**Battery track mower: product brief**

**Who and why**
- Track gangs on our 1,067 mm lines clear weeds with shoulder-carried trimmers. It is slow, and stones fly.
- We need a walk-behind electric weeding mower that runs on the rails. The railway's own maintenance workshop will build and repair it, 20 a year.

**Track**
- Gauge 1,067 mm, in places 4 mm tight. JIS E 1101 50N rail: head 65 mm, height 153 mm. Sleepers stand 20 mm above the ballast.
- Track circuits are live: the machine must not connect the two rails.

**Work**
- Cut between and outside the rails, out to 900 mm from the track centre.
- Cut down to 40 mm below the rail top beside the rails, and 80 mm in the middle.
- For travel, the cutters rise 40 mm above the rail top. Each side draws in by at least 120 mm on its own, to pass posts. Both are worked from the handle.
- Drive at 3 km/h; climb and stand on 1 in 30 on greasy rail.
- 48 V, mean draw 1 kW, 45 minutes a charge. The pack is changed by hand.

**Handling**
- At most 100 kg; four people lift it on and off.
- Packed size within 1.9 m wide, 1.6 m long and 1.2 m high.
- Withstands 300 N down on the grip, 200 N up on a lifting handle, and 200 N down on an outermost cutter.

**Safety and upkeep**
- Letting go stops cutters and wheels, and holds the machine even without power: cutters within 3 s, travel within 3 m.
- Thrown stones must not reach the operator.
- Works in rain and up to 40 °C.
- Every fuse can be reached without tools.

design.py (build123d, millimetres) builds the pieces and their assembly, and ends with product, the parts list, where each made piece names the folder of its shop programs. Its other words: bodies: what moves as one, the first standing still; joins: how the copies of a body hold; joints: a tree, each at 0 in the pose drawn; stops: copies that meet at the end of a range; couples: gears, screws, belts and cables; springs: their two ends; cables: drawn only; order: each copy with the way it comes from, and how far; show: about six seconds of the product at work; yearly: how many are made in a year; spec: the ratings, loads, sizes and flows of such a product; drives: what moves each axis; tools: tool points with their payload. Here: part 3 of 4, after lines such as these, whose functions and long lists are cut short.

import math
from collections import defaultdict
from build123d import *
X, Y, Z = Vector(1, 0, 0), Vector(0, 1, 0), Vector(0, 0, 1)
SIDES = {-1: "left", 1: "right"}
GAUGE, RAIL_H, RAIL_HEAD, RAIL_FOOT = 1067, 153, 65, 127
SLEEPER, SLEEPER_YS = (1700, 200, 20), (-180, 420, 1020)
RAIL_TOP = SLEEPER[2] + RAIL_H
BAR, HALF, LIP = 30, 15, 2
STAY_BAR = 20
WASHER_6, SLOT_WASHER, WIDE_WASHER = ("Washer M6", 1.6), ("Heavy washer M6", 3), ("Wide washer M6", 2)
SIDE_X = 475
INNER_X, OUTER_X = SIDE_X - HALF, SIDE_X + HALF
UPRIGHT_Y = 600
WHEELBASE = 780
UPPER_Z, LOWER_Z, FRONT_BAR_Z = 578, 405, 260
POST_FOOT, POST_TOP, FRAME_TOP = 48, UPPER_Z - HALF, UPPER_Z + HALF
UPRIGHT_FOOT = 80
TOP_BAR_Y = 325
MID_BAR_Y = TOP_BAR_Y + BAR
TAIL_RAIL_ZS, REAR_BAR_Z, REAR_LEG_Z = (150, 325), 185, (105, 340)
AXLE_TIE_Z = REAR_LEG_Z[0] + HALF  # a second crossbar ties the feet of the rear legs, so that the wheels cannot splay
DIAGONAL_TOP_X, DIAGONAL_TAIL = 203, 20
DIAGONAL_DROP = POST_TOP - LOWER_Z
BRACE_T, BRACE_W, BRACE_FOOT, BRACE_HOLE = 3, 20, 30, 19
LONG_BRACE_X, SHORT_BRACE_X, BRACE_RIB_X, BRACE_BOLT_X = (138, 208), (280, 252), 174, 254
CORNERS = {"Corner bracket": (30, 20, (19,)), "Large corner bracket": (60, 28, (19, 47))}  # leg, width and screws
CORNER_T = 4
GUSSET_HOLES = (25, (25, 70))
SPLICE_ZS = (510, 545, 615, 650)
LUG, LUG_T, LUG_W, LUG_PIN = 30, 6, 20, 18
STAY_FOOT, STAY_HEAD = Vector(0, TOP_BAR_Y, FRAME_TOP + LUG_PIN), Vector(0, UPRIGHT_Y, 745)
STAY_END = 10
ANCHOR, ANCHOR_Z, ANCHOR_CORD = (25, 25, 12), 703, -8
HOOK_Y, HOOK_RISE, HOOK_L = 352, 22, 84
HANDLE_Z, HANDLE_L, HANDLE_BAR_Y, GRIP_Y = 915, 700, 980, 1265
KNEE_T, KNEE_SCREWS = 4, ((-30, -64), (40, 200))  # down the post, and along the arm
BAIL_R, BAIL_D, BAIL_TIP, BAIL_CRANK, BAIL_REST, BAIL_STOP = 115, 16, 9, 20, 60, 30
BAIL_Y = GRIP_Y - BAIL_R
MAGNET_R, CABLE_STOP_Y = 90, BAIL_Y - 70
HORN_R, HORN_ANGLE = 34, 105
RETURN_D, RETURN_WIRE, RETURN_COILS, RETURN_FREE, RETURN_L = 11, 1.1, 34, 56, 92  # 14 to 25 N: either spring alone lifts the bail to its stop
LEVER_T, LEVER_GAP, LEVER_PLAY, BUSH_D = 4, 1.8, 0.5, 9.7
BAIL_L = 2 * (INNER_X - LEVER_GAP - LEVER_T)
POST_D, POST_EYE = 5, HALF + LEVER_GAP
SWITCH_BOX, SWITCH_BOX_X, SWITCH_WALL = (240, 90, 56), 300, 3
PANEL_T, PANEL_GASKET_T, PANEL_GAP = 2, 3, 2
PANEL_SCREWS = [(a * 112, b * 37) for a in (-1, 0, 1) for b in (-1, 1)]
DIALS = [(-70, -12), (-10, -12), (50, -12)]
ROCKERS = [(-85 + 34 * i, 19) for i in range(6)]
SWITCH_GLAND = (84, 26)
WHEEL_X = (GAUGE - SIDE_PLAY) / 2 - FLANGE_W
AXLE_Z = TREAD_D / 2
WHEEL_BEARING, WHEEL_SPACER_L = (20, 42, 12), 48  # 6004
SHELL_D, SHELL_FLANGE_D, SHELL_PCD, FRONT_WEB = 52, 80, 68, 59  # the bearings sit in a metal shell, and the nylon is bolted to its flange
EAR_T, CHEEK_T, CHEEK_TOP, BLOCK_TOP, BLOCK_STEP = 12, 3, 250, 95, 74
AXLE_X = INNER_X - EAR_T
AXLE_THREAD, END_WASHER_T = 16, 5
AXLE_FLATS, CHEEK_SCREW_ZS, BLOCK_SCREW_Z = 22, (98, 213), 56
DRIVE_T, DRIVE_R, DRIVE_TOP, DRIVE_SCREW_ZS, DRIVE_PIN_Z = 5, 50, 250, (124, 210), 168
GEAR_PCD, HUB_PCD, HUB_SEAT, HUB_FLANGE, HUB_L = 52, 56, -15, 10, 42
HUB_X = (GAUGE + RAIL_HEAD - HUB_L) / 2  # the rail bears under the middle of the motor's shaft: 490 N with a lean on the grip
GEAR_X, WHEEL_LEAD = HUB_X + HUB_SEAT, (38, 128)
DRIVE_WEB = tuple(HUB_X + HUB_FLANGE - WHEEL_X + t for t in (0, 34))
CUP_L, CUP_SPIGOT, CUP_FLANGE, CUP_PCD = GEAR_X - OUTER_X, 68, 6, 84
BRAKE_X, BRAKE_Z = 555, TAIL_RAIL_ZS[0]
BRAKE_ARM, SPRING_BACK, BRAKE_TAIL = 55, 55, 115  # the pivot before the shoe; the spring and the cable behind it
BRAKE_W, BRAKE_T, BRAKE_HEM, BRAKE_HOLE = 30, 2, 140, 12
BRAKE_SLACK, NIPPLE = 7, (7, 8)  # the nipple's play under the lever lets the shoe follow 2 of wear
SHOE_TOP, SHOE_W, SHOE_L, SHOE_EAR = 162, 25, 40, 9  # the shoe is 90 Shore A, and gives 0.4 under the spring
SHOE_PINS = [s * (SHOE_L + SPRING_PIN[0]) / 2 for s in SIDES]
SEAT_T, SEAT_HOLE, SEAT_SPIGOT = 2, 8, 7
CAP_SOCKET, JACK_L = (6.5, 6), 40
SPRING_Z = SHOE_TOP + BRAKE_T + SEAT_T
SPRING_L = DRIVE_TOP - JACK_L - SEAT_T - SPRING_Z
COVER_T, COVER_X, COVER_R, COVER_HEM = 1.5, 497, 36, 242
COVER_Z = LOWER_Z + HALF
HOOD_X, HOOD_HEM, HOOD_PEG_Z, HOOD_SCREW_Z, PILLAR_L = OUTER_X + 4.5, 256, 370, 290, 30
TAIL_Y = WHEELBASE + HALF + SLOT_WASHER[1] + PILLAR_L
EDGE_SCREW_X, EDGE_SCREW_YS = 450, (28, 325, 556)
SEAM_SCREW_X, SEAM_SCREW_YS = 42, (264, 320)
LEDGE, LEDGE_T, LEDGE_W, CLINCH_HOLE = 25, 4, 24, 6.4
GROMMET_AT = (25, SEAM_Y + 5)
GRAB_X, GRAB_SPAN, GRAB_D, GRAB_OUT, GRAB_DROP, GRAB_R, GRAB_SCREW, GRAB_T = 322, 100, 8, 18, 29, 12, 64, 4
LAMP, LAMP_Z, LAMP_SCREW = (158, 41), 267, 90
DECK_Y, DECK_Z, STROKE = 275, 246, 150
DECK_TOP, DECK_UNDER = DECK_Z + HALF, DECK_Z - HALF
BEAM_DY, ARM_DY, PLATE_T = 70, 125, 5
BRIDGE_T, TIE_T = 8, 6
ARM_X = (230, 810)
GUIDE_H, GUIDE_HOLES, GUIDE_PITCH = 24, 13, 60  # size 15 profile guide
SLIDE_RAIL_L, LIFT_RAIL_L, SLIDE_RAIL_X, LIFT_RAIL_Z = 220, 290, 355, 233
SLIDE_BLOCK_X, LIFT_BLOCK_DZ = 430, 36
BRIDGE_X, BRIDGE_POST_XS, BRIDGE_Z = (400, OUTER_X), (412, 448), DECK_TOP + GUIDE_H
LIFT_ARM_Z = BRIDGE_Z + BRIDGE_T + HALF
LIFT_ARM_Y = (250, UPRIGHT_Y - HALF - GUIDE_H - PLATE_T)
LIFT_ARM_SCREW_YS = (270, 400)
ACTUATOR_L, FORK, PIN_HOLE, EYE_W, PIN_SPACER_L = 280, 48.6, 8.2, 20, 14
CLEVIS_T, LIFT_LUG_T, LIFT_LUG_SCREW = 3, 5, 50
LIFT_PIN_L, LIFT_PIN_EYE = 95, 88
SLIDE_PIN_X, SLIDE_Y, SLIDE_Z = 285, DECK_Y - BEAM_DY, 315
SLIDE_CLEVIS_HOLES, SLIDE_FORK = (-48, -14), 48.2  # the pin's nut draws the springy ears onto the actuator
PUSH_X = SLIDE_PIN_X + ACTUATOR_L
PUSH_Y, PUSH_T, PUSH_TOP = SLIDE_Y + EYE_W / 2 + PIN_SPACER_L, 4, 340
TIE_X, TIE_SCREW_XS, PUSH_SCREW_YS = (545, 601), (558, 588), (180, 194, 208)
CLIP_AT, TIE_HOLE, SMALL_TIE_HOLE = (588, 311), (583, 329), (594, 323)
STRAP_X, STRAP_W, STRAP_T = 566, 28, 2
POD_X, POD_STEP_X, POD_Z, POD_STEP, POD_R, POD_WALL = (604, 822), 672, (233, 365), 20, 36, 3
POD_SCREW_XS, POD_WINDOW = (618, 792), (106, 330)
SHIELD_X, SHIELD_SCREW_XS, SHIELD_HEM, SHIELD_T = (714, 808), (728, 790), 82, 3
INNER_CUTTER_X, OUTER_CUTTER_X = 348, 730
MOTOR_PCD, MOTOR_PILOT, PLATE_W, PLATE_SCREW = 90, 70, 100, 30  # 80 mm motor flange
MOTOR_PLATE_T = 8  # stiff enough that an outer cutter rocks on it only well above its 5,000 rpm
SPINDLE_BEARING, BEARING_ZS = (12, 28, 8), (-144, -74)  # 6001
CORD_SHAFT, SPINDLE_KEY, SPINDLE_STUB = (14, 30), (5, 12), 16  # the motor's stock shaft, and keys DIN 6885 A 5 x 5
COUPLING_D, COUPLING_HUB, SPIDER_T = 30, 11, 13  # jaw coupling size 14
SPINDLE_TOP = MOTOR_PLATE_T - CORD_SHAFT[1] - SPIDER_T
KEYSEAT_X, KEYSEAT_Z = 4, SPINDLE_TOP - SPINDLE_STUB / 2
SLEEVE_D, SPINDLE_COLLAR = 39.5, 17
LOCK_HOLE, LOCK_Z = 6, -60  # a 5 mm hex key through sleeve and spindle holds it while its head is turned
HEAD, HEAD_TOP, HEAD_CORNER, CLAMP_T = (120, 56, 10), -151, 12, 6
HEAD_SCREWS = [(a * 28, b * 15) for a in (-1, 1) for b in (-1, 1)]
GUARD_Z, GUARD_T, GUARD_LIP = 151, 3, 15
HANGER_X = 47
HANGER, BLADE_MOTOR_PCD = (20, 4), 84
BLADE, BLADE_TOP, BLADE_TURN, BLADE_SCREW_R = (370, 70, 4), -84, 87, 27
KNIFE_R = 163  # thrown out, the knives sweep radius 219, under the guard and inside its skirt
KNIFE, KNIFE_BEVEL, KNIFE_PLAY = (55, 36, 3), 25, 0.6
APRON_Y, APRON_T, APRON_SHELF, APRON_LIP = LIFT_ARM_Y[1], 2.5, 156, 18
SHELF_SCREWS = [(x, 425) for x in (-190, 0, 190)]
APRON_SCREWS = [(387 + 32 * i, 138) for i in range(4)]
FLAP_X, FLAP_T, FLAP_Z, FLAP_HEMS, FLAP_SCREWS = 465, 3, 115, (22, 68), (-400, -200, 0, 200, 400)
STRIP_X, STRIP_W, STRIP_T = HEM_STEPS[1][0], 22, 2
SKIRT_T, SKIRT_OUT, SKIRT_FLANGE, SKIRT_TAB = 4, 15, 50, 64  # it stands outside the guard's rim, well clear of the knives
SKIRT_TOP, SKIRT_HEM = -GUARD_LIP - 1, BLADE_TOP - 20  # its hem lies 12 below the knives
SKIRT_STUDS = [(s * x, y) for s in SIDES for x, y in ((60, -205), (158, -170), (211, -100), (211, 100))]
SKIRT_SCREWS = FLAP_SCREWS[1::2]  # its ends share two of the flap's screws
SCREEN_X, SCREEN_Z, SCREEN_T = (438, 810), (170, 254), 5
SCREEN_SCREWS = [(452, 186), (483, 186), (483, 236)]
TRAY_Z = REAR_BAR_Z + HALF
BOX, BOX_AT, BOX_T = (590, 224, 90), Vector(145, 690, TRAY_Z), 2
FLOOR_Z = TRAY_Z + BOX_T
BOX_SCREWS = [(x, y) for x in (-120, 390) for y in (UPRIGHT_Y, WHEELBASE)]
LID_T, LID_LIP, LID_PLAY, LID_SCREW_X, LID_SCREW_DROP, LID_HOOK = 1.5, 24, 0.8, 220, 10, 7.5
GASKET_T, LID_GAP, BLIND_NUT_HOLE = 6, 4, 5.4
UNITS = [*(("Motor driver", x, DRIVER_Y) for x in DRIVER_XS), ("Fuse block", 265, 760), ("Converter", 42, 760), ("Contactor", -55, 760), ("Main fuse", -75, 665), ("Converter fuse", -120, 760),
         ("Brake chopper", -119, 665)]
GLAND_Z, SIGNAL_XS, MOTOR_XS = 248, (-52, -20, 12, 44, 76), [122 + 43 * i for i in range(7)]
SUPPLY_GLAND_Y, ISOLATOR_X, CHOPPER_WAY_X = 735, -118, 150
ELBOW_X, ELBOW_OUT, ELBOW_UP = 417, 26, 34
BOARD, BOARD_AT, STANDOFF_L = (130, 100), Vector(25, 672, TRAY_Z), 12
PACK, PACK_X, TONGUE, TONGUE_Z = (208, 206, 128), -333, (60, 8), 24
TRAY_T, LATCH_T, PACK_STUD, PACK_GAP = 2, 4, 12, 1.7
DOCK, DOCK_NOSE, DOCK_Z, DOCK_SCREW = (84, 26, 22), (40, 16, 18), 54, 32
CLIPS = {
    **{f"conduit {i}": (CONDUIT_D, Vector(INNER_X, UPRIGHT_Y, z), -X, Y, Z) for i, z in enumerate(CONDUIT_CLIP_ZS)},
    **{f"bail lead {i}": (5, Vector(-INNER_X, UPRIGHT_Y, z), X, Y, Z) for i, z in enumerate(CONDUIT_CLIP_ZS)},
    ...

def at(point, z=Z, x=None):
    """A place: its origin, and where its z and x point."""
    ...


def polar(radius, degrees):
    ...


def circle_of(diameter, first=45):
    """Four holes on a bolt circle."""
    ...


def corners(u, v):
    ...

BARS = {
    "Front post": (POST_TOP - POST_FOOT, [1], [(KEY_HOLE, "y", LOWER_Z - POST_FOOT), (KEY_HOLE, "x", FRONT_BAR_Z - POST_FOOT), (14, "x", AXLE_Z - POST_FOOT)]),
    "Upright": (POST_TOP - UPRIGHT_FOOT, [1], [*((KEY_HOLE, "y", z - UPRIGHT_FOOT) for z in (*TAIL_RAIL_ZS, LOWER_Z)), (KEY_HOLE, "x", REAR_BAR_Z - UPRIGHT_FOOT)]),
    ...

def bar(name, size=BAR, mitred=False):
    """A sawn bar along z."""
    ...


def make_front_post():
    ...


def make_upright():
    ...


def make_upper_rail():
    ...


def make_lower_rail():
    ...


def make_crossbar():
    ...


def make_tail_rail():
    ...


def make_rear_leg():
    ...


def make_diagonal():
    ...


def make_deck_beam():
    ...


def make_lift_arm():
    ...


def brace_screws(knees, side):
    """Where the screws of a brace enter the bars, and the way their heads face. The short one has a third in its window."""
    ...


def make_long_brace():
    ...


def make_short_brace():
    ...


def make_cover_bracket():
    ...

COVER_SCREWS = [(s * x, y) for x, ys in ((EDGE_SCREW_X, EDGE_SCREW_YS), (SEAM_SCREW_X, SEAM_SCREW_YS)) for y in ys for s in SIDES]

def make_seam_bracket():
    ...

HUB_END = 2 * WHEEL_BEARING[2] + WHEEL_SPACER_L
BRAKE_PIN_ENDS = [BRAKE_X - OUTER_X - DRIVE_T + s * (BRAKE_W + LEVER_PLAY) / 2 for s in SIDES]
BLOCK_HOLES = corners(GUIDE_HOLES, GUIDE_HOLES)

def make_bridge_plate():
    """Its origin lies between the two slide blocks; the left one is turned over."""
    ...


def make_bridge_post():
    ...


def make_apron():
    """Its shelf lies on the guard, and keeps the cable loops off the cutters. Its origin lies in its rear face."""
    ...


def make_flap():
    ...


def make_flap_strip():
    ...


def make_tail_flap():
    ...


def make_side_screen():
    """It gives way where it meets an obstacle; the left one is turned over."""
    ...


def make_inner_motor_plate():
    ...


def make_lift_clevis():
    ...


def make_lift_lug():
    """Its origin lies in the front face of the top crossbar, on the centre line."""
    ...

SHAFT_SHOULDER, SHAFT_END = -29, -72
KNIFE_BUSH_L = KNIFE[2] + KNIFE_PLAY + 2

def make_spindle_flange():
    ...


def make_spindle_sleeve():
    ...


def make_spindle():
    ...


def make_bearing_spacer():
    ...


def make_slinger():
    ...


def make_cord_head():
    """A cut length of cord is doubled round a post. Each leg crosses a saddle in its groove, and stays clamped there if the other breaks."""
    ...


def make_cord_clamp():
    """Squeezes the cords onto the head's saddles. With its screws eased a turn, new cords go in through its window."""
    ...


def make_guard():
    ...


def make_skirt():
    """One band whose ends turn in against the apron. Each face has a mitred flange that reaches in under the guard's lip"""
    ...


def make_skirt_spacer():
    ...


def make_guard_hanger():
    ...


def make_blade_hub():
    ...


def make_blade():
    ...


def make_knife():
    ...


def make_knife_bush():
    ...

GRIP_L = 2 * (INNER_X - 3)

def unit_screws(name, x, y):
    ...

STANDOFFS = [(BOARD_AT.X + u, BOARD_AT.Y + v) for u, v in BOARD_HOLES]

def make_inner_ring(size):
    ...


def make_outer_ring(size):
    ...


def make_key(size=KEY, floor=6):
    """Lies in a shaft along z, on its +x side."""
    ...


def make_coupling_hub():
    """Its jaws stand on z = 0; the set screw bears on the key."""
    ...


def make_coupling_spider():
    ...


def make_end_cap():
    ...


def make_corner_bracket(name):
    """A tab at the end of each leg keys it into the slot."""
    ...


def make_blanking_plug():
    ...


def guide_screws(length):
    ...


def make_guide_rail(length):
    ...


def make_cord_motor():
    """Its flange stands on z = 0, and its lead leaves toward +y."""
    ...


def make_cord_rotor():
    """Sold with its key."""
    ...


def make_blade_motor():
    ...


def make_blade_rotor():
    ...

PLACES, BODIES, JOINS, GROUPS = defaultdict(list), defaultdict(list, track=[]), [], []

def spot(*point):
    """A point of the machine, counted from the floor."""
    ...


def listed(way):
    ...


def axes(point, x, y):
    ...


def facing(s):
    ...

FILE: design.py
class Bench:
    """A group that is built aside. It notes each copy's place and body, and the way it comes from."""

    def __init__(self, name, body="frame"):
        self.name, self.body, self.steps = name, body, []

    def step(self, copies, way, **more):
        if isinstance(way, list):
            more["path"] = [listed(move) for move in way]
        elif way is not None:
            more |= {"from": listed(way.normalized()), "travel": round(way.length)}
        self.steps.append({"put": copies, **more})

    def unit(self, parts, place, way=None, **more):
        """Puts pieces {name: body} that share an origin in one step."""
        copies = []
        for piece, body in parts.items():
            PLACES[piece].append(Pos(0, 0, RAIL_TOP) * place)
            copies.append(f"{piece}-{len(PLACES[piece])}")
            BODIES[body or self.body].append(copies[-1])
        self.step(copies, way, **more)
        return copies

    def put(self, piece, place, way=None, body=None, join=None, **more):
        copy, = self.unit({piece: body}, place, way, **more)
        if join:
            JOINS.append([copy, *join])
        return copy

    def take(self, group, way=None):
        GROUPS.append({"group": group.name, "steps": group.steps})
        self.step(["@" + group.name], way)

    def screws(self, screw, seats, out, body=None, washer=None, reach=10):
        """Screws whose heads, or washers (name, thickness), bear at seats."""
        for seat in map(Vector, seats):
            if washer:
                self.put(washer[0], at(seat, out), out * 20, body)
            self.put(screw, at(seat + out * (washer[1] if washer else 0), out), out * (int(screw.rpartition("x")[2]) + reach), body)

    def nuts(self, seats, out, along, d=6):
        """Hammer nuts: dropped into a slot and given a quarter turn."""
        for seat in seats:
            self.put(f"Hammer nut M{d}", at(seat, out, along), out * 12, turn={"at": spot(seat), "axis": listed(out), "angle": 90})

    def mount(self, piece, place, seats, out, along, grip, screw="Button screw M6x10", way=None, washer=None):
        """Screws a piece or a group, grip thick, to the slots of bars."""
        self.nuts(seats, out, along)
        way = out * 40 if way is None else way
        copy = self.take(piece, way) if isinstance(piece, Bench) else self.put(piece, place, way)
        self.screws(screw, [Vector(seat) + out * grip for seat in seats], out, washer=washer)
        return copy

    def clips(self, *names):
        for d, seat, out, toward, along in map(CLIPS.get, names):
            self.mount(f"Cable clip {d}", at(seat, out, toward), [seat], out, along, 2)

    def corner(self, root, a, b, piece="Corner bracket"):
        """A cast bracket in the corner between two bars that run along a and b."""
        legs = [([root + along * u for u in CORNERS[piece][2]], out, along) for along, out in ((a, b), (b, a))]
        for leg in legs:
            self.nuts(*leg)
        self.put(piece, axes(root, a, b), (a + b) * 20)
        for seats, out, _ in legs:
            self.screws("Button screw M6x12", [seat + out * CORNER_T for seat in seats], out)

    def cap(self, bar, end, out):
        self.put("End cap", at(end, out, Y if out.X else X), out * 15, join=(bar, "press"))

    def slide_in(self, piece, start, along, way=None):
        """A bar with its end screws started, whose heads slide along the slots of its neighbours."""
        length, tapped, _ = BARS[piece]
        group = Bench(f"{piece.lower()} {len(PLACES[piece]) + 1}")
        copy = group.put(piece, at(start, along, Y if along.X else X))
        for end in tapped:
            out = along * (2 * end - 1)
            group.screws("Button screw M8x20", [Vector(start) + along * length * end + out * LIP], out)
        self.take(group, way)
        return copy

    def crossbar(self, y, z, way=None):
        return self.slide_in("Crossbar", (-INNER_X, y, z), X, way)

    def bearing(self, size, place, way, inner, outer, housing):
        rings = self.unit({f"Inner ring {size}": inner, f"Outer ring {size}": outer}, place, way)
        JOINS.append([rings[1], housing, "press"])

    def through_wall(self, piece, nut, seat, out, wall, toward=None):
        self.put(piece, at(seat, out, toward), out * 40)
        self.put(nut, at(Vector(seat) - out * wall, -out, Y if out.X else X), -out * 36 if out.Z else [-out * 36, Z * 60])

    def pin(self, screw, seat, out, grip):
        self.screws(screw, [seat], out)
        self.put("Lock nut M8", at(Vector(seat) - out * grip, -out), -out * 20)

    def bolts(self, seats, out, grip, screw="Button screw M6x16", washer=None):
        """M6 screws with lock nuts, through sheets that are grip thick together."""
        for seat in map(Vector, seats):
            self.screws(screw, [seat], out, washer=washer)
            self.put("Lock nut M6", at(seat - out * grip, -out), -out * 15)

    def wide_nuts(self, seats, out):
        """Lock nuts on wide washers, for M6 ends that stand out of plastic."""
        for seat in seats:
            self.put(WIDE_WASHER[0], at(seat, out), out * 20)
            self.put("Lock nut M6", at(seat + out * WIDE_WASHER[1], out), out * 15)

    def pivot_seat(self, seat, out, along=Y):
        self.nuts([seat], out, along)
        self.put(WASHER_6[0], at(seat, out), out * 20)

    def pivot(self, seat, out):
        self.put("Pivot bush", at(Vector(seat) + out * WASHER_6[1], out), out * 12)
        self.screws("Button screw M6x16", [Vector(seat) + out * 8], out)


mower = Bench("mower")


def with_clinch_nuts(piece, place, spots, under):
    """A bracket with the nuts for the covers' screws pressed into its underside."""
    group = Bench(f"{piece.lower()} {len(PLACES[piece]) + 1}")
    bracket = group.put(piece, place)
    for x, y in spots:
        group.put("Clinch nut", at((x, y, under), -Z), -Z * 30, join=(bracket, "press"))  # clinched
    return group


def fit_frame():
    mower.crossbar(MID_BAR_Y, LOWER_Z)
    capped = []
    for s in SIDES:
        x = s * SIDE_X
        mower.slide_in("Lower rail", (x, HALF, LOWER_Z), Y, -Y * 280)
        for piece, foot in (("Front post", (x, 0, POST_FOOT)), ("Upright", (x, UPRIGHT_Y, UPRIGHT_FOOT))):
            capped.append((mower.slide_in(piece, foot, Z, Z * 400), foot, -Z))
        rail = mower.put("Upper rail", at((x, -HALF, UPPER_Z), Y, X), -Y * 650)
        capped.append((rail, (x, -HALF, UPPER_Z), -Y))
    mower.crossbar(0, FRONT_BAR_Z, -Z * 240)
    mower.crossbar(UPRIGHT_Y, REAR_BAR_Z, -Z * 130)
    mower.crossbar(TOP_BAR_Y, UPPER_Z, -Y * 370)
    for s in SIDES:
        for z in TAIL_RAIL_ZS[::-1]:
            mower.slide_in("Tail rail", (s * SIDE_X, UPRIGHT_Y + HALF, z), Y, -Z * 280)
        leg = mower.put("Rear leg", Pos(s * SIDE_X, WHEELBASE, REAR_LEG_Z[0]), Z * 250)
        capped += [(leg, (s * SIDE_X, WHEELBASE, z), way) for z, way in zip(REAR_LEG_Z, (-Z, Z))]
    mower.crossbar(WHEELBASE, REAR_BAR_Z, -Z * 110)
    mower.crossbar(WHEELBASE, AXLE_TIE_Z, -Z * 45)
    for end in capped:
        mower.cap(*end)
    for s in SIDES:
        inward, bolt = -X * s, Vector(s * (DIAGONAL_TOP_X + DIAGONAL_DROP), TOP_BAR_Y, LOWER_Z)
        up = (Z + inward).normalized()
        mower.nuts([bolt + Y * HALF], -Y, X)
        mower.put("Diagonal", at(bolt - up * DIAGONAL_TAIL, up, Z - inward), -Y * 50)
        mower.screws("Cap screw M6x40", [bolt - Y * HALF], -Y, washer=SLOT_WASHER)
        for piece, knees, side in (("Long brace", LONG_BRACE_X, -1), ("Short brace", SHORT_BRACE_X, 1)):
            seats = [(Vector(s * p.X, TOP_BAR_Y, POST_TOP + p.Z), Vector(s * out.X, 0, out.Z)) for p, out in brace_screws(knees, side)]
            for seat, out in seats:
                mower.nuts([seat], out, out.cross(Y))
            mower.put(piece, Pos(0, TOP_BAR_Y, POST_TOP) * facing(s), -Y * 40)
            for seat, out in seats[:2]:
                mower.screws("Black screw M6x10", [seat + out * BRACE_T], out)
            for seat, out in seats[2:]:
                mower.put("Hex bolt M6x10", at(seat + out * BRACE_T, out, Y), [out * 10.5, -Y * 30])
        mower.corner(Vector(s * INNER_X, TOP_BAR_Y - HALF, UPPER_Z), inward, -Y)
        mower.corner(Vector(s * INNER_X, 0, FRONT_BAR_Z + HALF), inward, Z)  # takes the twist of the grab handles
        mower.corner(Vector(s * INNER_X, UPRIGHT_Y, REAR_BAR_Z - HALF), inward, -Z, "Large corner bracket")  # keeps the lift rails parallel
        for y in EDGE_SCREW_YS:
            bracket = with_clinch_nuts("Cover bracket", axes((s * INNER_X, y, COVER_Z), -Z, inward), [(s * EDGE_SCREW_X, y)], COVER_Z - LEDGE_T)
            mower.mount(bracket, None, [(s * INNER_X, y, LOWER_Z)], inward, Y, LEDGE_T, "Button screw M6x12")
        lug = Pos(0, TOP_BAR_Y - HALF, UPPER_Z) * Rot(0, 90 - 90 * s, 0)
        mower.mount("Lift lug", lug, [(s * LIFT_LUG_SCREW, TOP_BAR_Y - HALF, UPPER_Z)], -Y, X, LIFT_LUG_T, "Black screw M6x12")
        fit_rail(mower, "Lift rail", LIFT_RAIL_L, Vector(s * SIDE_X, UPRIGHT_Y - HALF, LIFT_RAIL_Z), -Y, Z)
    bracket = with_clinch_nuts("Seam bracket", Pos(0, MID_BAR_Y - HALF, COVER_Z), [(s * SEAM_SCREW_X, y) for s in SIDES for y in SEAM_SCREW_YS], COVER_Z - 3)
    mower.mount(bracket, None, [(s * 30, MID_BAR_Y - HALF, LOWER_Z) for s in SIDES], -Y, X, 3)


def fit_rail(bench, piece, length, middle, out, along):
    seats = [middle + along * u for u, _ in guide_screws(length)]
    bench.nuts(seats, out, along, 4)
    bench.put(piece, at(middle, out, along), out * 30)
    bench.screws("Cap screw M4x16", [seat + out * 8 for seat in seats], out)


def fit_coupling_hub(bench, place):
    """Its jaws point along the z of place, and its key lies toward x."""
    out, side = Plane(place).z_dir, Plane(place).x_dir
    bench.put("Coupling hub", place, out * 20)
    bench.put("Set screw M4x5", at(place.position - out * COUPLING_HUB / 2 + side * (KEYSEAT_X + SPINDLE_KEY[0] + 5), side), side * 15)


def cord_cutter(name, body, x, plate, turn):
    """One of the four cord cutters; turn is the angle of its head. Its motor's lead leaves inward."""
    group, base = Bench(name, body), Pos(x, DECK_Y, DECK_TOP)
    spun = base * Rot(0, 0, turn)
    flange = group.put("Spindle flange", base)
    sleeve = group.put("Spindle sleeve", base, Z * 160, join=(flange, "press"))
    group.bearing(6001, base * Pos(0, 0, BEARING_ZS[1]), Z * 80, name, body, sleeve)
    shaft = Bench(name + " spindle", name)
    shaft.put("Spindle", spun)
    shaft.put("Spindle key", spun * Pos(0, 0, KEYSEAT_Z), Vector(*polar(15, turn)))
    fit_coupling_hub(shaft, spun * Pos(0, 0, SPINDLE_TOP))
    group.take(shaft, Z * 180)
    group.put("Bearing spacer", base, -Z * 120, name)
    group.unit({"Inner ring 6001": name, "Outer ring 6001": body}, base * Pos(0, 0, BEARING_ZS[0]), -Z * 40)
    group.put("Slinger", base, -Z * 30, name)
    group.put("Blanking plug", base * at((0, -SLEEVE_D / 2, LOCK_Z), -Y), -Y * 12, join=(sleeve, "press"))
    head, under = Bench(name + " head", name), spun * Pos(0, 0, HEAD_TOP - HEAD[2])
    head.put("Cord head", under)
    head.put("Cord clamp", under * Pos(0, 0, -CLAMP_T), -Z * 10)
    head.screws("Button screw M5x16", [(spun * Pos(u, v, HEAD_TOP)).position for u, v in HEAD_SCREWS], Z)
    group.take(head, -Z * 30)
    group.put("Thin nut M10", under * Rot(180, 0, 0), -Z * 15, name)
    group.put(plate, base, Z * 15)
    group.put("Coupling spider", spun * Pos(0, 0, SPINDLE_TOP), Z * 50, name)
    motor = Bench(name + " motor", name)
    motor.put("Cord rotor", spun * Pos(0, 0, MOTOR_PLATE_T) * Rot(0, 0, 90))
    motor.put("Cord motor", base * Pos(0, 0, MOTOR_PLATE_T) * Rot(0, 0, math.copysign(90, x)), body=body)
    motor.steps[-2]["put"] += motor.steps.pop()["put"]
    fit_coupling_hub(motor, spun * at(Z * (SPINDLE_TOP + SPIDER_T), -Z, Y))
    group.take(motor, Z * 50)
    group.screws("Cap screw M5x25", [(x + u, DECK_Y + v, DECK_TOP + MOTOR_PLATE_T + 6) for u, v in circle_of(MOTOR_PCD)], Z)
    return group


def knife_pivot(s):
    return Vector(0, DECK_Y, GUARD_Z + BLADE_TOP - BLADE[2]) + Vector(*polar(s * KNIFE_R, BLADE_TURN))


KNIVES = {-1: "front knife", 1: "rear knife"}


def centre_cutter():
    group, base = Bench("centre cutter", "deck"), Pos(0, DECK_Y, GUARD_Z)
    spun, under = base * Rot(0, 0, BLADE_TURN), BLADE_TOP - BLADE[2]
    guard, studs = group.put("Guard", base), [base.position + Vector(stud) for stud in SKIRT_STUDS]
    for stud in studs:
        group.put("Clinch stud", at(stud, -Z), Z * 40, join=(guard, "press"))  # clinched
    apron, strip = Bench("apron", "deck"), Vector(0, APRON_Y, FLAP_Z)
    apron.put("Apron", Pos(0, APRON_Y, GUARD_Z))
    apron.put("Flap", at(strip, Y, -X), Y * 15)
    apron.put("Flap strip", at(strip + Y * FLAP_T, Y, -X), Y * 15)
    apron.bolts([strip + X * x - Y * APRON_T for x in FLAP_SCREWS if x not in SKIRT_SCREWS], -Y, APRON_T + FLAP_T + STRIP_T)
    group.take(apron, Z * 30)
    group.bolts([(x, y, GUARD_Z - GUARD_T) for x, y in SHELF_SCREWS], -Z, GUARD_T + APRON_T)
    group.put("Blade rotor", spun, Z * 80, "blade")
    group.put("Blade motor", base * Rot(0, 0, -90))
    group.steps[-2]["put"] += group.steps.pop()["put"]
    group.screws("Button screw M6x12", [(u, DECK_Y + v, GUARD_Z - GUARD_T) for u, v in circle_of(BLADE_MOTOR_PCD)], -Z)
    group.put("Key", spun * Pos(0, 0, (SHAFT_SHOULDER + SHAFT_END) / 2), Vector(*polar(15, BLADE_TURN)), "blade")
    group.put("Blade hub", spun, -Z * 85, "blade")
    group.put("Blade", spun * Pos(0, 0, under), -Z * 15, "blade")
    group.screws("Hex bolt M10x35", [(0, DECK_Y, GUARD_Z + under)], -Z, "blade")
    group.screws("Hex bolt M8x16", [(spun * Pos(s * BLADE_SCREW_R, 0, under)).position for s in SIDES], -Z, "blade")
    for s, knife in KNIVES.items():
        pivot = knife_pivot(s)
        group.put("Knife", Pos(pivot - Z * (KNIFE[2] + KNIFE_PLAY)) * Rot(0, 0, BLADE_TURN) * facing(-s), -Z * 10, knife)
        group.put("Knife bush", Pos(pivot - Z * KNIFE_BUSH_L), -Z * 10, "blade")
        group.screws("Hex bolt M10x25", [pivot - Z * KNIFE_BUSH_L], -Z, "blade")
        group.put("Lock nut M10", Pos(pivot + Z * BLADE[2]), Z * 20, "blade")
    for stud in studs:
        group.put("Skirt spacer", Pos(stud), -Z * 40)
    group.put("Skirt", base, -Z * 120)
    group.screws("Button screw M6x25", [strip + X * x + Y * (FLAP_T + STRIP_T) for x in SKIRT_SCREWS], Y)
    group.wide_nuts([strip + X * x - Y * (APRON_T + SKIRT_T) for x in SKIRT_SCREWS], -Y)
    group.wide_nuts([stud + Z * (SKIRT_TOP - SKIRT_T) for stud in studs], -Z)
    return group


def wing(s):
    name = SIDES[s] + " wing"
    group, ys = Bench(name, name), [DECK_Y + k * ARM_DY for k in SIDES]
    group.put("Wing strap", Pos(s * STRAP_X, DECK_Y, DECK_Z))
    for k, y in zip(SIDES, ys):
        arm, seat = Bench(f"{name} arm {y}", name), Vector(s * STRAP_X, y + k * HALF, DECK_Z)
        arm.put("Wing arm", at((s * ARM_X[0], y, DECK_Z), X * s, Y))
        arm.nuts([seat, *((s * x, seat.Y, DECK_Z) for x in POD_SCREW_XS)], Y * k, X)
        fit_rail(arm, "Slide rail", SLIDE_RAIL_L, Vector(s * SLIDE_RAIL_X, y, DECK_TOP), Z, X)
        group.take(arm, Z * 40)
        group.screws("Black screw M6x12", [seat + Y * k * STRAP_T], Y * k, washer=SLOT_WASHER)
    tie = at((s * PUSH_X, DECK_Y, DECK_TOP + TIE_T * (s < 0)), Z * s, X * s)
    group.mount("Tie plate", tie, [(s * x, y, DECK_TOP) for x in TIE_SCREW_XS for y in ys], Z, X, TIE_T, "Button screw M6x14")
    group.put(SIDES[s].title() + " push bracket", Pos(s * PUSH_X, DECK_Y, DECK_TOP + TIE_T), Z * 20)
    group.screws("Cap screw M6x10", [(s * x, y, DECK_TOP + TIE_T + PUSH_T) for x in TIE_SCREW_XS for y in PUSH_SCREW_YS], Z)
    cutter = cord_cutter(SIDES[s] + " outer cutter", name, s * OUTER_CUTTER_X, "Outer motor plate", s * 42)
    group.mount(cutter, None, [(s * OUTER_CUTTER_X + u, DECK_Y + v, DECK_TOP) for u, v in corners(PLATE_SCREW, ARM_DY)], Z, X, MOTOR_PLATE_T, "Button screw M6x16", Z * 190)
    group.mount(SIDES[s].title() + " shield", Pos(s * OUTER_CUTTER_X, ys[1], DECK_UNDER), [(s * x, ys[1], DECK_UNDER) for x in SHIELD_SCREW_XS], -Z, X, SHIELD_T)
    return group


def bridge(s):
    """The plate that carries a wing's two slide blocks, with the arm that reaches back to the lift rail."""
    group, x = Bench(SIDES[s] + " bridge", "deck"), s * SIDE_X
    group.put("Lift arm", at((x, LIFT_ARM_Y[0], LIFT_ARM_Z), Y, X))
    place = at((s * SLIDE_BLOCK_X, DECK_Y, BRIDGE_Z + BRIDGE_T * (s < 0)), Z * s, X * s)
    group.mount("Bridge plate", place, [(x, y, BRIDGE_Z + BRIDGE_T) for y in LIFT_ARM_SCREW_YS], -Z, Y, BRIDGE_T, "Button screw M6x16")
    group.clips(SIDES[s] + " loop")
    group.put("Guide plate", at((x, LIFT_ARM_Y[1] + PLATE_T * (s > 0), LIFT_ARM_Z), -Y * s, X * s), Y * 15)
    group.screws("Button screw M8x20", [(x, LIFT_ARM_Y[1] + PLATE_T, LIFT_ARM_Z)], Y)
    for k in SIDES:
        y, z = DECK_Y + k * ARM_DY, LIFT_ARM_Z + k * LIFT_BLOCK_DZ
        group.put("Slide block", Pos(s * SLIDE_BLOCK_X, y, DECK_TOP), -Z * 15)
        group.screws("Cap screw M4x14", [(s * SLIDE_BLOCK_X + u, y + v, BRIDGE_Z + BRIDGE_T) for u, v in BLOCK_HOLES], Z)
        group.put("Lift block", at((x, UPRIGHT_Y - HALF, z), -Y, Z), Y * 15)
        group.screws("Cap screw M4x10", [(x + u, LIFT_ARM_Y[1], z + v) for u, v in BLOCK_HOLES], -Y)
    return group


def fit_deck():
    """The left guide is the master: the right one's bridge and apron screws are tightened from below, once the deck has run its stroke."""
    deck = Bench("deck", "deck")
    deck.put("Lift clevis", Pos(0, DECK_Y, DECK_TOP) * Rot(0, 0, 90))
    for k in SIDES:
        beam, y = Bench(f"deck beam {len(PLACES['Deck beam']) + 1}", "deck"), DECK_Y + k * BEAM_DY
        beam.put("Deck beam", at((-INNER_X, y, DECK_Z), X, Y))
        beam.nuts([(0, y, DECK_TOP)], Z, X)
        beam.nuts([(s * HANGER_X, y, DECK_UNDER) for s in SIDES], -Z, X)
        deck.take(beam, -Z * 20)
        deck.screws("Cap screw M6x10", [(0, y, DECK_TOP + CLEVIS_T)], Z)
    deck.clips("blade lead", *(f"{side} {unit} lead" for side in SIDES.values() for unit in ("inner", "slide")))
    hangers = [Vector(u, DECK_Y + v, GUARD_Z) for u, v in corners(HANGER_X, BEAM_DY)]
    for foot in hangers:
        deck.put("Guard hanger", Pos(foot), -Z * 20)
    deck.take(centre_cutter(), -Z * 120)
    deck.screws("Cap screw M6x90", [foot - Z * GUARD_T for foot in hangers], -Z)
    for s, side in SIDES.items():
        cutter = cord_cutter(side + " inner cutter", "deck", s * INNER_CUTTER_X, "Inner motor plate", 25 * (s > 0))
        deck.mount(cutter, None, [(s * INNER_CUTTER_X + u, DECK_Y + v, DECK_TOP) for u, v in corners(PLATE_SCREW, BEAM_DY)], Z, X, MOTOR_PLATE_T, "Button screw M6x16", Z * 190)
        posts = [Vector(s * x, DECK_Y + k * BEAM_DY, DECK_TOP) for x in BRIDGE_POST_XS for k in SIDES]
        for foot in posts:
            deck.put("Bridge post", Pos(foot), Z * 20)
        deck.take(bridge(s), Z * 90)
        deck.bolts([(s * x, APRON_Y - APRON_T, z) for x, z in APRON_SCREWS], -Y, APRON_T + PLATE_T)
        deck.screws("Cap screw M6x65", [foot - Z * BAR for foot in posts], -Z, washer=WIDE_WASHER)
        deck.put("Side screen", at((0, APRON_Y - SCREEN_T * (s < 0), 0), -Y * s, X * s), -Y * 20)
        deck.bolts([(s * x, APRON_Y - SCREEN_T, z) for x, z in SCREEN_SCREWS], -Y, SCREEN_T + PLATE_T, "Black screw M6x20", WIDE_WASHER)
        deck.take(wing(s), X * s * 280)
        pin = Vector(s * SLIDE_PIN_X, SLIDE_Y, SLIDE_Z)
        deck.mount("Slide clevis", Pos(pin.X, pin.Y, DECK_TOP) * facing(s), [(pin.X + s * u, pin.Y, DECK_TOP) for u in SLIDE_CLEVIS_HOLES], Z, X, CLEVIS_T)
        deck.unit({"Slide actuator head": "deck", "Slide actuator tube": "deck", "Slide actuator rod": side + " wing"}, at(pin, -X * s, -Y * s), Z * 80)
        deck.pin("Cap screw M8x65", pin - Y * (SLIDE_FORK / 2 + CLEVIS_T), -Y, SLIDE_FORK + 2 * CLEVIS_T)
        eye = Vector(s * PUSH_X, SLIDE_Y - EYE_W / 2, SLIDE_Z)
        deck.body = side + " wing"
        deck.put("Pin spacer", at(eye + Y * EYE_W, Y), Z * 40)
        deck.pin("Cap screw M8x50", eye, -Y, EYE_W + PIN_SPACER_L + PUSH_T)
        deck.body = "deck"
    mower.take(deck, -Z * 350)
    top, eye = Vector(0, DECK_Y, UPPER_Z), Vector(0, DECK_Y, UPPER_Z - ACTUATOR_L)
    mower.unit({"Lift actuator head": "frame", "Lift actuator tube": "frame", "Lift actuator rod": "deck"}, Pos(top), [-Y * 110, Z * 320])
    head = top + X * (FORK / 2 + LIFT_LUG_T)
    pin = mower.put("Clevis pin", at(head, X, Y), X * 105)
    for i in range(2):
        mower.put("Pin spacer", at(top - X * (FORK / 2 + LIFT_LUG_T + i * PIN_SPACER_L), -X), -X * 45)
    mower.put("Hitch clip", at(head - X * LIFT_PIN_EYE, X, Y), -Z * 20, join=(pin, "snap"))
    mower.body = "deck"
    for s in SIDES:
        mower.put("Pin spacer", at(eye + X * s * EYE_W / 2, X * s), -Y * 100)
    mower.pin("Cap screw M8x65", eye + X * (FORK / 2 + CLEVIS_T), X, FORK + 2 * CLEVIS_T)
    mower.body = "frame"


def fit_front_wheel(s):
    name, out, leg = SIDES[s] + " front wheel", X * s, Pos(s * SIDE_X, 0, AXLE_Z)

    def on_axle(x):
        return at((s * x, 0, AXLE_Z), out, Y)

    mower.mount(SIDES[s].title() + " axle block", leg, [(s * SIDE_X, -HALF, BLOCK_SCREW_Z)], -Y, Z, 4, "Black screw M6x12")
    mower.mount(SIDES[s].title() + " leg cheek", leg, [(s * OUTER_X, 0, z) for z in CHEEK_SCREW_ZS], out, Z, CHEEK_T, "Cap screw M6x10")
    mower.put("Stub axle", on_axle(AXLE_X), out * 50)  # with thread locker
    group = Bench(name, name)
    shell = group.put("Hub shell", on_axle(WHEEL_X))
    group.bearing(6004, on_axle(WHEEL_X), -out * 20, "frame", name, shell)
    group.put("Wheel spacer", on_axle(WHEEL_X + WHEEL_BEARING[2]), out * 90, "frame")
    group.bearing(6004, on_axle(WHEEL_X + HUB_END - WHEEL_BEARING[2]), out * 40, "frame", name, shell)
    group.put("Front wheel", on_axle(WHEEL_X), out * 80)
    group.screws("Cap screw M6x60", [(s * (WHEEL_X + FRONT_WEB), u, AXLE_Z + v) for u, v in circle_of(SHELL_PCD)], out, washer=WASHER_6)
    mower.take(group, out * 100)
    mower.put("Axle washer", on_axle(WHEEL_X + HUB_END), out * 25)
    mower.put("Lock nut M12", on_axle(WHEEL_X + HUB_END + END_WASHER_T), out * 25)


LEAD_WAY = (Z - Y).normalized()  # a wheel motor's lead leaves forward and up, past the tie


def fit_rear_wheel(s):
    name, out = SIDES[s] + " rear wheel", X * s

    def on_axle(x, toward=LEAD_WAY):
        return at((s * x, WHEELBASE, AXLE_Z), out, toward)

    def round_axle(x, spots):
        return [(s * x, WHEELBASE + u, AXLE_Z + v) for u, v in spots]

    face, root = at(on_axle(GEAR_X).position, -out, LEAD_WAY), OUTER_X + DRIVE_T
    mower.nuts([(s * OUTER_X, WHEELBASE - BRAKE_ARM, BRAKE_Z)], out, Y)
    base = mower.mount(SIDES[s].title() + " drive plate", Pos(on_axle(OUTER_X).position), [(s * OUTER_X, WHEELBASE, z) for z in DRIVE_SCREW_ZS], out, Z, DRIVE_T, "Button screw M6x12")
    mower.put("Spring pin", at((s * root, WHEELBASE, DRIVE_PIN_Z), -out, Y), out * 40, join=(base, "press"))  # sets the axle's height
    mower.put("Motor cup", on_axle(root, Z), out * 20)
    mower.screws("Cap screw M5x12", round_axle(root + CUP_FLANGE, circle_of(CUP_PCD)), out, reach=35)
    mower.unit({"Wheel motor": "frame", "Wheel motor shaft": name}, face, -out * 130)
    mower.screws("Cap screw M5x12", round_axle(root + CUP_L, circle_of(GEAR_PCD, 0)), out)
    mower.put("Key", face * Pos(0, 0, HUB_SEAT - (HUB_L - 1) / 2), LEAD_WAY * 15, name)
    mower.put("Wheel hub", on_axle(HUB_X), out * 50, name)
    mower.screws("Button screw M8x20", [on_axle(HUB_X + HUB_L).position], out, name, ("Hub washer", END_WASHER_T))  # the key carries the torque
    mower.put("Drive wheel", on_axle(WHEEL_X), out * 90, name)
    mower.screws("Cap screw M6x45", round_axle(WHEEL_X + DRIVE_WEB[1], circle_of(HUB_PCD, 0)), out, name, WASHER_6)


def fit_brake(s):
    """Seat, spring and cap go in under the shelf at their free length. The jack screw loads the spring, and is run home."""
    name, out, x, y = SIDES[s] + " brake", X * s, s * BRAKE_X, WHEELBASE + SPRING_BACK
    seat, group = Vector(s * (OUTER_X + DRIVE_T), WHEELBASE - BRAKE_ARM, BRAKE_Z), Bench(name, name)
    lever = group.put("Brake lever", Pos(x, seat.Y, BRAKE_Z))
    group.put("Brake shoe", at((x - SHOE_W / 2, WHEELBASE, AXLE_Z), X, Y), -Z * 30)
    for pin in SHOE_PINS:
        group.put("Spring pin", at((x - BRAKE_W / 2, WHEELBASE + pin, BRAKE_Z), X, -Z), out * 40, join=(lever, "press"))
    mower.put("Brake pin", at(seat, out), out * 20)
    mower.take(group, out * 80)
    mower.screws("Cap screw M6x90", [seat + out * BRAKE_PIN_ENDS[1]], out, washer=SLOT_WASHER)
    stack = Bench(name + " spring")
    stack.put("Spring seat", Pos(x, y, SPRING_Z - SEAT_T), body=name)
    stack.put("Brake spring", Pos(x, y, SPRING_Z), Z * 15)
    stack.put("Spring cap", Pos(x, y, SPRING_Z + SPRING_L), Z * 15)
    mower.take(stack, [Z * 3, out * 50])
    mower.screws(f"Hex bolt M6x{JACK_L}", [(x, y, DRIVE_TOP)], Z)
    mower.put("Cable adjuster", Pos(x, WHEELBASE + BRAKE_TAIL, DRIVE_TOP), Z * 20)
    mower.put("Cable nipple", at((x, WHEELBASE + BRAKE_TAIL, SHOE_TOP - BRAKE_SLACK), -Z), Y * 20, name)


def switch_box():
    group, foot = Bench("switch box"), Vector(SWITCH_BOX_X, HANDLE_BAR_Y, HANDLE_Z + HALF)
    group.put("Switch box", Pos(foot))
    group.through_wall("Conduit gland", "Lock ring M22", foot + Vector(SWITCH_GLAND[0], -SWITCH_BOX[1] / 2, SWITCH_GLAND[1]), -Y, SWITCH_WALL)
    group.through_wall("Gland", "Gland nut", foot + Vector(SWITCH_BOX[0] / 2, 0, SWITCH_GLAND[1]), X, SWITCH_WALL)
    mower.mount(group, None, [foot + X * s * 90 for s in SIDES], Z, X, SWITCH_WALL)
    group, top = Bench("switch panel"), foot + Z * (SWITCH_BOX[2] + PANEL_GAP + PANEL_T)
    panel = group.put("Switch panel", Pos(top - Z * PANEL_T))
    for piece, hole in zip(("Stop button", "Key switch", "Speed dial"), DIALS):
        group.through_wall(piece, "Lock ring M22", top + Vector(hole), Z, PANEL_T)
    for piece, hole in zip(["Jog switch"] * 4 + ["Rocker switch"] * 2, ROCKERS):  # left slide, lift, right slide, travel; cutters, lamp
        group.put(piece, Pos(top + Vector(hole)), Z * 25, join=(panel, "snap"))
    group.put("Panel gasket", at(top - Z * PANEL_T, -Z, X), -Z * 40, join=(panel, "glue"))
    mower.take(group, Z * 45)
    mower.screws("Tapping screw 3.5x13", [top + Vector(hole) for hole in PANEL_SCREWS], Z)


def spring_posts(s):
    """Where a bail spring hooks on: above the handle's arm, and beside the lever's horn."""
    back, up = polar(HORN_R, HORN_ANGLE)
    run = math.sqrt(RETURN_L ** 2 - (up - HALF - POST_EYE) ** 2)
    return Vector(s * SIDE_X, BAIL_Y + back - run, HANDLE_Z + HALF + POST_EYE), Vector(s * SIDE_X, BAIL_Y + back, HANDLE_Z + up)

def fit_handle():
    arms, front = {}, UPRIGHT_Y - HALF
    for s in SIDES:
        x, inward = s * SIDE_X, -X * s
        mower.slide_in("Handle post", (x, UPRIGHT_Y, FRAME_TOP), Z, Z * 20)
        mower.mount("Splice plate", at((x, UPRIGHT_Y + HALF, SPLICE_ZS[0]), Y, -X), [(x, UPRIGHT_Y + HALF, z) for z in SPLICE_ZS], Y, Z, 3)
        mower.nuts([(x, front - GUSSET_HOLES[0], FRAME_TOP)], Z, Y)
        mower.mount("Gusset", Pos(x, front, FRAME_TOP), [(x, front, FRAME_TOP + z) for z in GUSSET_HOLES[1]], -Y, Z, 3, "Black screw M6x10")
        mower.screws("Black screw M6x10", [(x, front - GUSSET_HOLES[0], FRAME_TOP + 3)], Z)
        mower.mount("Lug", axes((s * INNER_X, TOP_BAR_Y, FRAME_TOP), -inward, Z), [(x, TOP_BAR_Y, FRAME_TOP)], Z, Y, LUG_T, "Button screw M6x14")
        mower.nuts([(x, HOOK_Y, FRAME_TOP)], Z, Y)
        mower.put("Tie hook", Pos(x, HOOK_Y, FRAME_TOP), Z * 15)
        mower.nuts([STAY_HEAD + X * s * INNER_X], inward, Z)
        up = (STAY_HEAD - STAY_FOOT).normalized()
        mower.put("Stay", at(STAY_FOOT + X * s * (INNER_X - STAY_BAR / 2) - up * STAY_END, up, X), inward * 30)
        mower.screws("Cap screw M6x30", [end + X * s * (INNER_X - STAY_BAR) for end in (STAY_FOOT, STAY_HEAD)], inward, washer=SLOT_WASHER)
        mower.nuts([(x, front, ANCHOR_Z)], -Y, Z)
        mower.put("Anchor clip", at((x, front, ANCHOR_Z), -Y, X), -Y * 20)
        mower.put("Cord anchor", at((x, front - 2, ANCHOR_Z), -Y, X), -Y * 20)
        mower.screws("Black screw M6x20", [(x, front - 2 - ANCHOR[2], ANCHOR_Z)], -Y)
        arms[s] = mower.put("Handle arm", at((x, front, HANDLE_Z), Y, X), Y * 40)
        mower.corner(Vector(x, UPRIGHT_Y + HALF, HANDLE_Z - HALF), Y, -Z)
        knee = Vector(s * OUTER_X, UPRIGHT_Y, HANDLE_Z)
        downs, backs = [knee + Z * v for v in KNEE_SCREWS[0]], [knee + Y * u for u in KNEE_SCREWS[1]]
        mower.nuts(downs, -inward, Z)
        mower.mount("Knee plate", at(knee - X * KNEE_T * (s < 0), X, Y), backs, -inward, Y, KNEE_T, "Button screw M6x12")
        mower.screws("Button screw M6x12", [seat - inward * KNEE_T for seat in downs], -inward)
    mower.crossbar(HANDLE_BAR_Y, HANDLE_Z, Y * 330)
    grip = Bench("grip")
    sleeve = grip.put("Grip", at((-GRIP_L / 2, GRIP_Y, HANDLE_Z), X))
    for s in SIDES:
        grip.put("Grip plug", at((s * INNER_X, GRIP_Y, HANDLE_Z), -X * s), X * s * 30, join=(sleeve, "press"))
        grip.screws("Button screw M8x20", [(s * (INNER_X + LIP), GRIP_Y, HANDLE_Z)], X * s)
    mower.take(grip, Y * 45)
    bail, tip = Bench("bail", "bail"), Vector(0, BAIL_Y, HANDLE_Z) + Vector(0, *polar(BAIL_R, BAIL_REST))
    bail.put("Bail bar", at(tip - X * BAIL_L / 2, X))
    for s in SIDES:
        inward = -X * s
        mower.cap(arms[s], (s * SIDE_X, front, HANDLE_Z), -Y)
        mower.cap(arms[s], (s * SIDE_X, front + HANDLE_L, HANDLE_Z), Y)
        mower.mount("Lug", axes((s * INNER_X, CABLE_STOP_Y, HANDLE_Z), -Y, inward), [(s * INNER_X, CABLE_STOP_Y - HALF, HANDLE_Z)], inward, Y, LUG_T, "Button screw M6x14")
        mower.put("Cable adjuster", at((s * (INNER_X - LUG_PIN), CABLE_STOP_Y - LUG_T, HANDLE_Z), -Y), -Y * 20)
        for y in (BAIL_Y, BAIL_Y - BAIL_STOP):
            mower.pivot_seat((s * INNER_X, y, HANDLE_Z), inward)
        lever = bail.put("Bail lever", at((s * BAIL_L / 2 - LEVER_T * (s < 0), BAIL_Y, HANDLE_Z), X, Y), X * s * 15)
        hub, (fixed, moving) = Vector(s * (INNER_X - LEVER_GAP), BAIL_Y, HANDLE_Z), spring_posts(s)
        bail.put("Magnet", at(hub + Vector(0, *polar(MAGNET_R, BAIL_REST)), inward), -inward * 10, join=(lever, "glue"))
        bail.put("Spring post", at(moving + inward * POST_EYE, -inward), -inward * 15)
        mower.nuts([fixed - Z * POST_EYE], Z, Y)
        mower.put("Spring post", Pos(fixed - Z * POST_EYE), Z * 15)
        bail.screws("Button screw M5x12", [tip + X * s * (BAIL_L / 2 + LEVER_T)], X * s)
    mower.clips(*(f"{side} {lead}" for side in SIDES.values() for lead in ("casing", "arm casing", "reed")))
    mower.take(bail, Z * 50)
    for s in SIDES:
        for y in (BAIL_Y, BAIL_Y - BAIL_STOP):
            mower.pivot((s * INNER_X, y, HANDLE_Z), -X * s)
        fixed, moving = spring_posts(s)
        mower.put("Bail spring", at(fixed, moving - fixed, X), Z * 20)
        reed = Vector(s * SIDE_X, BAIL_Y + MAGNET_R, HANDLE_Z + HALF)
        mower.mount("Bail switch", Pos(reed), [reed - Y * 19], Z, Y, 4, "Button screw M6x12")
    switch_box()


BOX_FRONT, BOX_LEFT, BOX_TOP = BOX_AT.Y - BOX[1] / 2, BOX_AT.X - BOX[0] / 2, TRAY_Z + BOX[2]
LID_TOP = BOX_TOP + LID_GAP + LID_T
DOCK_AT = Vector(PACK_X, UPRIGHT_Y - HALF, TRAY_Z + DOCK_Z)


def fit_electrics():
    group = Bench("electrical box")
    box = group.put("Electrical box", Pos(BOX_AT))
    for s, side in SIDES.items():
        group.put(side.title() + " box end", at(BOX_AT + X * (s * BOX[0] / 2 - BOX_T * (s > 0)), X, Y), X * s * 15, join=(box, "weld"))  # TIG, all round, dressed flush under the lid
    for x, y in STANDOFFS:
        group.put("Standoff", Pos(x, y, TRAY_Z), -Z * 15, join=(box, "press"))  # clinched
    nuts = [(Vector(x, y, TRAY_Z), -Z) for unit in UNITS for x, y in unit_screws(*unit)]
    nuts += [(Vector(BOX_AT.X + s * LID_SCREW_X, BOX_AT.Y + k * (BOX[1] / 2 - BOX_T), BOX_TOP - LID_SCREW_DROP), -Y * k) for s in SIDES for k in SIDES]
    for seat, out in nuts:
        group.put("Blind nut", at(seat, out), out * 12, join=(box, "press"))  # clinched
    mower.mount(group, None, [(x, y, TRAY_Z) for x, y in BOX_SCREWS], Z, X, BOX_T, "Button screw M6x12", [Z * 12, Y * 240], ("Sealing washer", 2))
    for kind, nut, xs in (("Signal", "Gland nut", SIGNAL_XS), ("Motor", "Lock ring M22", MOTOR_XS)):
        for x in xs:
            mower.through_wall(kind + " socket", nut, (x, BOX_FRONT, GLAND_Z), -Y, BOX_T)
            mower.put(kind + " plug", at((x, BOX_FRONT, GLAND_Z), -Y), -Y * 20)
    mower.through_wall("Conduit elbow", "Lock ring M22", (ELBOW_X, BOX_FRONT, GLAND_Z), -Y, BOX_T, Z)
    for piece, x, y in UNITS:
        mower.put(piece, Pos(x, y, FLOOR_Z), Z * 95)
        mower.screws("Cap screw M4x8", [(u, v, FLOOR_Z + 3) for u, v in unit_screws(piece, x, y)], Z, reach=90)
    mower.through_wall("Twin gland", "Gland nut", (BOX_LEFT, SUPPLY_GLAND_Y, GLAND_Z), -X, BOX_T)
    mower.through_wall("Isolator", "Lock ring M22", (ISOLATOR_X, BOX_FRONT + BOX[1], GLAND_Z), Y, BOX_T)
    mower.put("Control board", Pos(BOARD_AT + Z * STANDOFF_L), Z * 90)
    mower.screws("Pan screw M3x6", [(x, y, TRAY_Z + STANDOFF_L + 1.6) for x, y in STANDOFFS], Z)
    group, top = Bench("box lid"), Vector(BOX_AT.X, BOX_AT.Y - LID_PLAY, LID_TOP)
    lid = group.put("Box lid", at(top, -Z, X))
    group.put("Lid gasket", at(top - Z * LID_T, -Z, X), -Z * 30, join=(lid, "glue"))
    mower.take(group, Z * 40)
    for screw, y, out in (("Cap screw M4x6", BOX_FRONT, -Y), ("Thumb screw M4x8", BOX_FRONT + BOX[1] + LID_T, Y)):
        mower.screws(screw, [(top.X + s * LID_SCREW_X, y, BOX_TOP - LID_SCREW_DROP) for s in SIDES], out)
    mower.mount("Battery tray", Pos(PACK_X, BOX_AT.Y, TRAY_Z), [(PACK_X + s * 60, y, TRAY_Z) for s in SIDES for y in (UPRIGHT_Y, WHEELBASE)], Z, X, TRAY_T)
    mower.put("Pack dock", at(DOCK_AT, Y, -X), -Y * 25)
    mower.screws("Button screw M5x12", [DOCK_AT + X * s * DOCK_SCREW + Y * TRAY_T for s in SIDES], Y)
    mower.put("Battery", Pos(PACK_X, BOX_AT.Y + PACK_GAP, TRAY_Z + TRAY_T), Y * 230)
    latch = (PACK_X, WHEELBASE + HALF, REAR_BAR_Z)
    mower.mount("Pack latch", at(latch, Y, -X), [latch], Y, X, LATCH_T, "Thumb screw M6x12")
    mower.clips("bundle 0", "bundle 1", "lamp lead", "left wheel lead", "right wheel lead")
    for s, side in SIDES.items():
        seat = Vector(s * CLIP_AT[0], PUSH_Y + PUSH_T, CLIP_AT[1])
        mower.put("Cable clip 7", at(seat, Y, -Z), Y * 20, side + " wing")
        mower.screws("Black screw M6x16", [seat - Y * PUSH_T], -Y, side + " wing")
        mower.put("Lock nut M6", at(seat + Y * 2, Y, X), Y * 15, side + " wing")
    seats = [Vector(s * LAMP_SCREW, -HALF, FRONT_BAR_Z) for s in SIDES]
    mower.nuts(seats, -Y, X)
    JOINS.append([*mower.unit({"Lamp": "frame", "Lamp reflector": "frame"}, at((0, -HALF, LAMP_Z), -Y, X), -Y * 20), "glue"])  # sealed in as sold
    mower.screws("Button screw M6x12", [seat - Y * 4 for seat in seats], -Y)


def with_cheeks(piece, cheek, half):
    group = Bench(piece.lower())
    panel = group.put(piece, Pos(0, 0, COVER_Z))
    for s in SIDES:
        group.put(cheek, at((s * half - COVER_T * (s > 0), 0, COVER_Z), X, Y), X * s * 15, join=(panel, "weld"))  # TIG corner seam, dressed
    return group


def fit_covers():
    """The handle's cables are laid once the rear cover is on. With them in place it slides 35 back, and is tilted out upward."""
    for s, side in SIDES.items():
        group, middle = Bench(side + " grab handle"), Vector(s * GRAB_X, -HALF, FRONT_BAR_Z)
        base = group.put("Grab plate", at(middle, -Y, X))
        group.put("Grab handle", Pos(middle), -Y * 10, join=(base, "weld"))  # TIG plug welds
        mower.mount(group, None, [middle + X * k * GRAB_SCREW for k in SIDES], -Y, X, GRAB_T, "Black screw M6x12")
        mower.put(side.title() + " pod", Pos(s * OUTER_CUTTER_X, DECK_Y, DECK_Z), Z * 130, side + " wing")
        for k in SIDES:
            mower.screws("Black screw M6x10", [(s * x, DECK_Y + k * (ARM_DY + HALF + POD_WALL), DECK_Z) for x in POD_SCREW_XS], Y * k, side + " wing")
    mower.put("Rear cover", Pos(0, 0, COVER_Z), Y * 340)
    mower.put("Grommet", Pos(*GROMMET_AT, COVER_Z), -Y * 20)  # shut in its slot by the front cover
    mower.take(with_cheeks("Front cover", "Nose cheek", COVER_X), -Y * 400)
    mower.put("Cable plug", Pos(*GROMMET_AT, COVER_Z + COVER_T + 1.5), Z * 10)
    mower.screws("Cover screw M5x8", [(x, y, COVER_Z + COVER_T) for x, y in COVER_SCREWS], Z)
    mower.clips(*(f"{lead} {i}" for lead in ("conduit", "bail lead") for i in range(3)))


def fit_tail():
    """Two thumb screws free the hood and two the box's lid, so every fuse is reached with no tool and no cable undone."""
    back = WHEELBASE + HALF
    seats, hanger = [Vector(x, back, AXLE_TIE_Z) for x in FLAP_SCREWS], Vector(0, back + GUIDE_H, AXLE_TIE_Z)
    mower.nuts(seats, Y, X)
    for seat in seats:
        mower.put("Bridge post", at(seat, Y), Y * 20)  # holds the flap off the wheel motors
    mower.put("Tail flap", at(hanger, Y, -X), Y * 30)
    mower.put("Flap strip", at(hanger + Y * FLAP_T, Y, -X), Y * 30)
    mower.screws("Button screw M6x35", [seat + Y * (GUIDE_H + FLAP_T + STRIP_T) for seat in seats], Y)
    for s in SIDES:
        peg, seat = (s * OUTER_X, UPRIGHT_Y, HOOD_PEG_Z), Vector(s * SIDE_X, back, HOOD_SCREW_Z)
        mower.pivot_seat(peg, X * s, Z)
        mower.pivot(peg, X * s)
        mower.nuts([seat], Y, Z)
        mower.screws(f"Pillar M6x{PILLAR_L}", [seat], Y, washer=SLOT_WASHER)
    mower.take(with_cheeks("Tail hood", "Tail cheek", HOOD_X), Y * 340)
    mower.screws("Thumb screw M6x12", [(s * SIDE_X, TAIL_Y + COVER_T, HOOD_SCREW_Z) for s in SIDES], Y)


def lay_track():
    track = Bench("track", "track")
    sleepers = [track.put("Sleeper", Pos(0, y, -RAIL_TOP)) for y in SLEEPER_YS]
    track.steps = [{"put": sleepers}]
    for s in SIDES:
        rail = track.put("Rail", Pos(s * (GAUGE + RAIL_HEAD) / 2, 0, 0), Z * 20)
        JOINS.extend([rail, sleeper, "rests"] for sleeper in sleepers)
    track.take(mower, Z * 60)
    return GROUPS + track.steps


fit_frame()
fit_deck()
for hand in SIDES:
    fit_front_wheel(hand)
    fit_rear_wheel(hand)
    fit_brake(hand)
fit_handle()
fit_electrics()
fit_covers()
fit_tail()
ORDER = lay_track()


def copies(name, piece):
    return [place * piece for place in PLACES[name]]


if __name__ == "__main__":
    assembly = Compound(children=[
        *copies("Crossbar", make_crossbar()),  # Crossbar
        *copies("Lower rail", make_lower_rail()),  # Lower rail
        *copies("Front post", make_front_post()),  # Front post
        *copies("Upright", make_upright()),  # Upright
        *copies("Upper rail", make_upper_rail()),  # Upper rail
        *copies("Tail rail", make_tail_rail()),  # Tail rail
        *copies("Rear leg", make_rear_leg()),  # Rear leg
        *copies("End cap", make_end_cap()),  # End cap
        *copies("Diagonal", make_diagonal()),  # Diagonal
        *copies("Long brace", make_long_brace()),  # Long brace
        *copies("Short brace", make_short_brace()),  # Short brace
        *copies("Corner bracket", make_corner_bracket("Corner bracket")),  # Corner bracket
        *copies("Large corner bracket", make_corner_bracket("Large corner bracket")),  # Large corner bracket
        *copies("Cover bracket", make_cover_bracket()),  # Cover bracket
        *copies("Lift lug", make_lift_lug()),  # Lift lug
        *copies("Lift rail", make_guide_rail(LIFT_RAIL_L)),  # Lift rail
        *copies("Seam bracket", make_seam_bracket()),  # Seam bracket
        *copies("Lift clevis", make_lift_clevis()),  # Lift clevis
        *copies("Deck beam", make_deck_beam()),  # Deck beam
        *copies("Guard hanger", make_guard_hanger()),  # Guard hanger
        *copies("Guard", make_guard()),  # Guard
        *copies("Skirt", make_skirt()),  # Skirt
        *copies("Skirt spacer", make_skirt_spacer()),  # Skirt spacer
        *copies("Apron", make_apron()),  # Apron
        *copies("Flap", make_flap()),  # Flap
        *copies("Flap strip", make_flap_strip()),  # Flap strip
        *copies("Tail flap", make_tail_flap()),  # Tail flap
        *copies("Side screen", make_side_screen()),  # Side screen
        *copies("Blade rotor", make_blade_rotor()),  # Blade rotor
        *copies("Blade motor", make_blade_motor()),  # Blade motor
        *copies("Key", make_key()),  # Key
        *copies("Blade hub", make_blade_hub()),  # Blade hub
        *copies("Blade", make_blade()),  # Blade
        *copies("Knife", make_knife()),  # Knife
        *copies("Knife bush", make_knife_bush()),  # Knife bush
        *copies("Spindle flange", make_spindle_flange()),  # Spindle flange
        *copies("Spindle sleeve", make_spindle_sleeve()),  # Spindle sleeve
        *copies("Inner ring 6001", make_inner_ring(SPINDLE_BEARING)),  # Inner ring 6001
        *copies("Outer ring 6001", make_outer_ring(SPINDLE_BEARING)),  # Outer ring 6001
        *copies("Bearing spacer", make_bearing_spacer()),  # Bearing spacer
        *copies("Spindle", make_spindle()),  # Spindle
        *copies("Spindle key", make_key(SPINDLE_KEY, KEYSEAT_X)),  # Spindle key
        *copies("Coupling hub", make_coupling_hub()),  # Coupling hub
        *copies("Coupling spider", make_coupling_spider()),  # Coupling spider
        *copies("Slinger", make_slinger()),  # Slinger
        *copies("Blanking plug", make_blanking_plug()),  # Blanking plug
        *copies("Cord head", make_cord_head()),  # Cord head
        *copies("Cord clamp", make_cord_clamp()),  # Cord clamp
        *copies("Inner motor plate", make_inner_motor_plate()),  # Inner motor plate
        *copies("Cord rotor", make_cord_rotor()),  # Cord rotor
        *copies("Cord motor", make_cord_motor()),  # Cord motor
        *copies("Bridge post", make_bridge_post()),  # Bridge post
        *copies("Lift arm", make_lift_arm()),  # Lift arm
        *copies("Bridge plate", make_bridge_plate()),  # Bridge plate
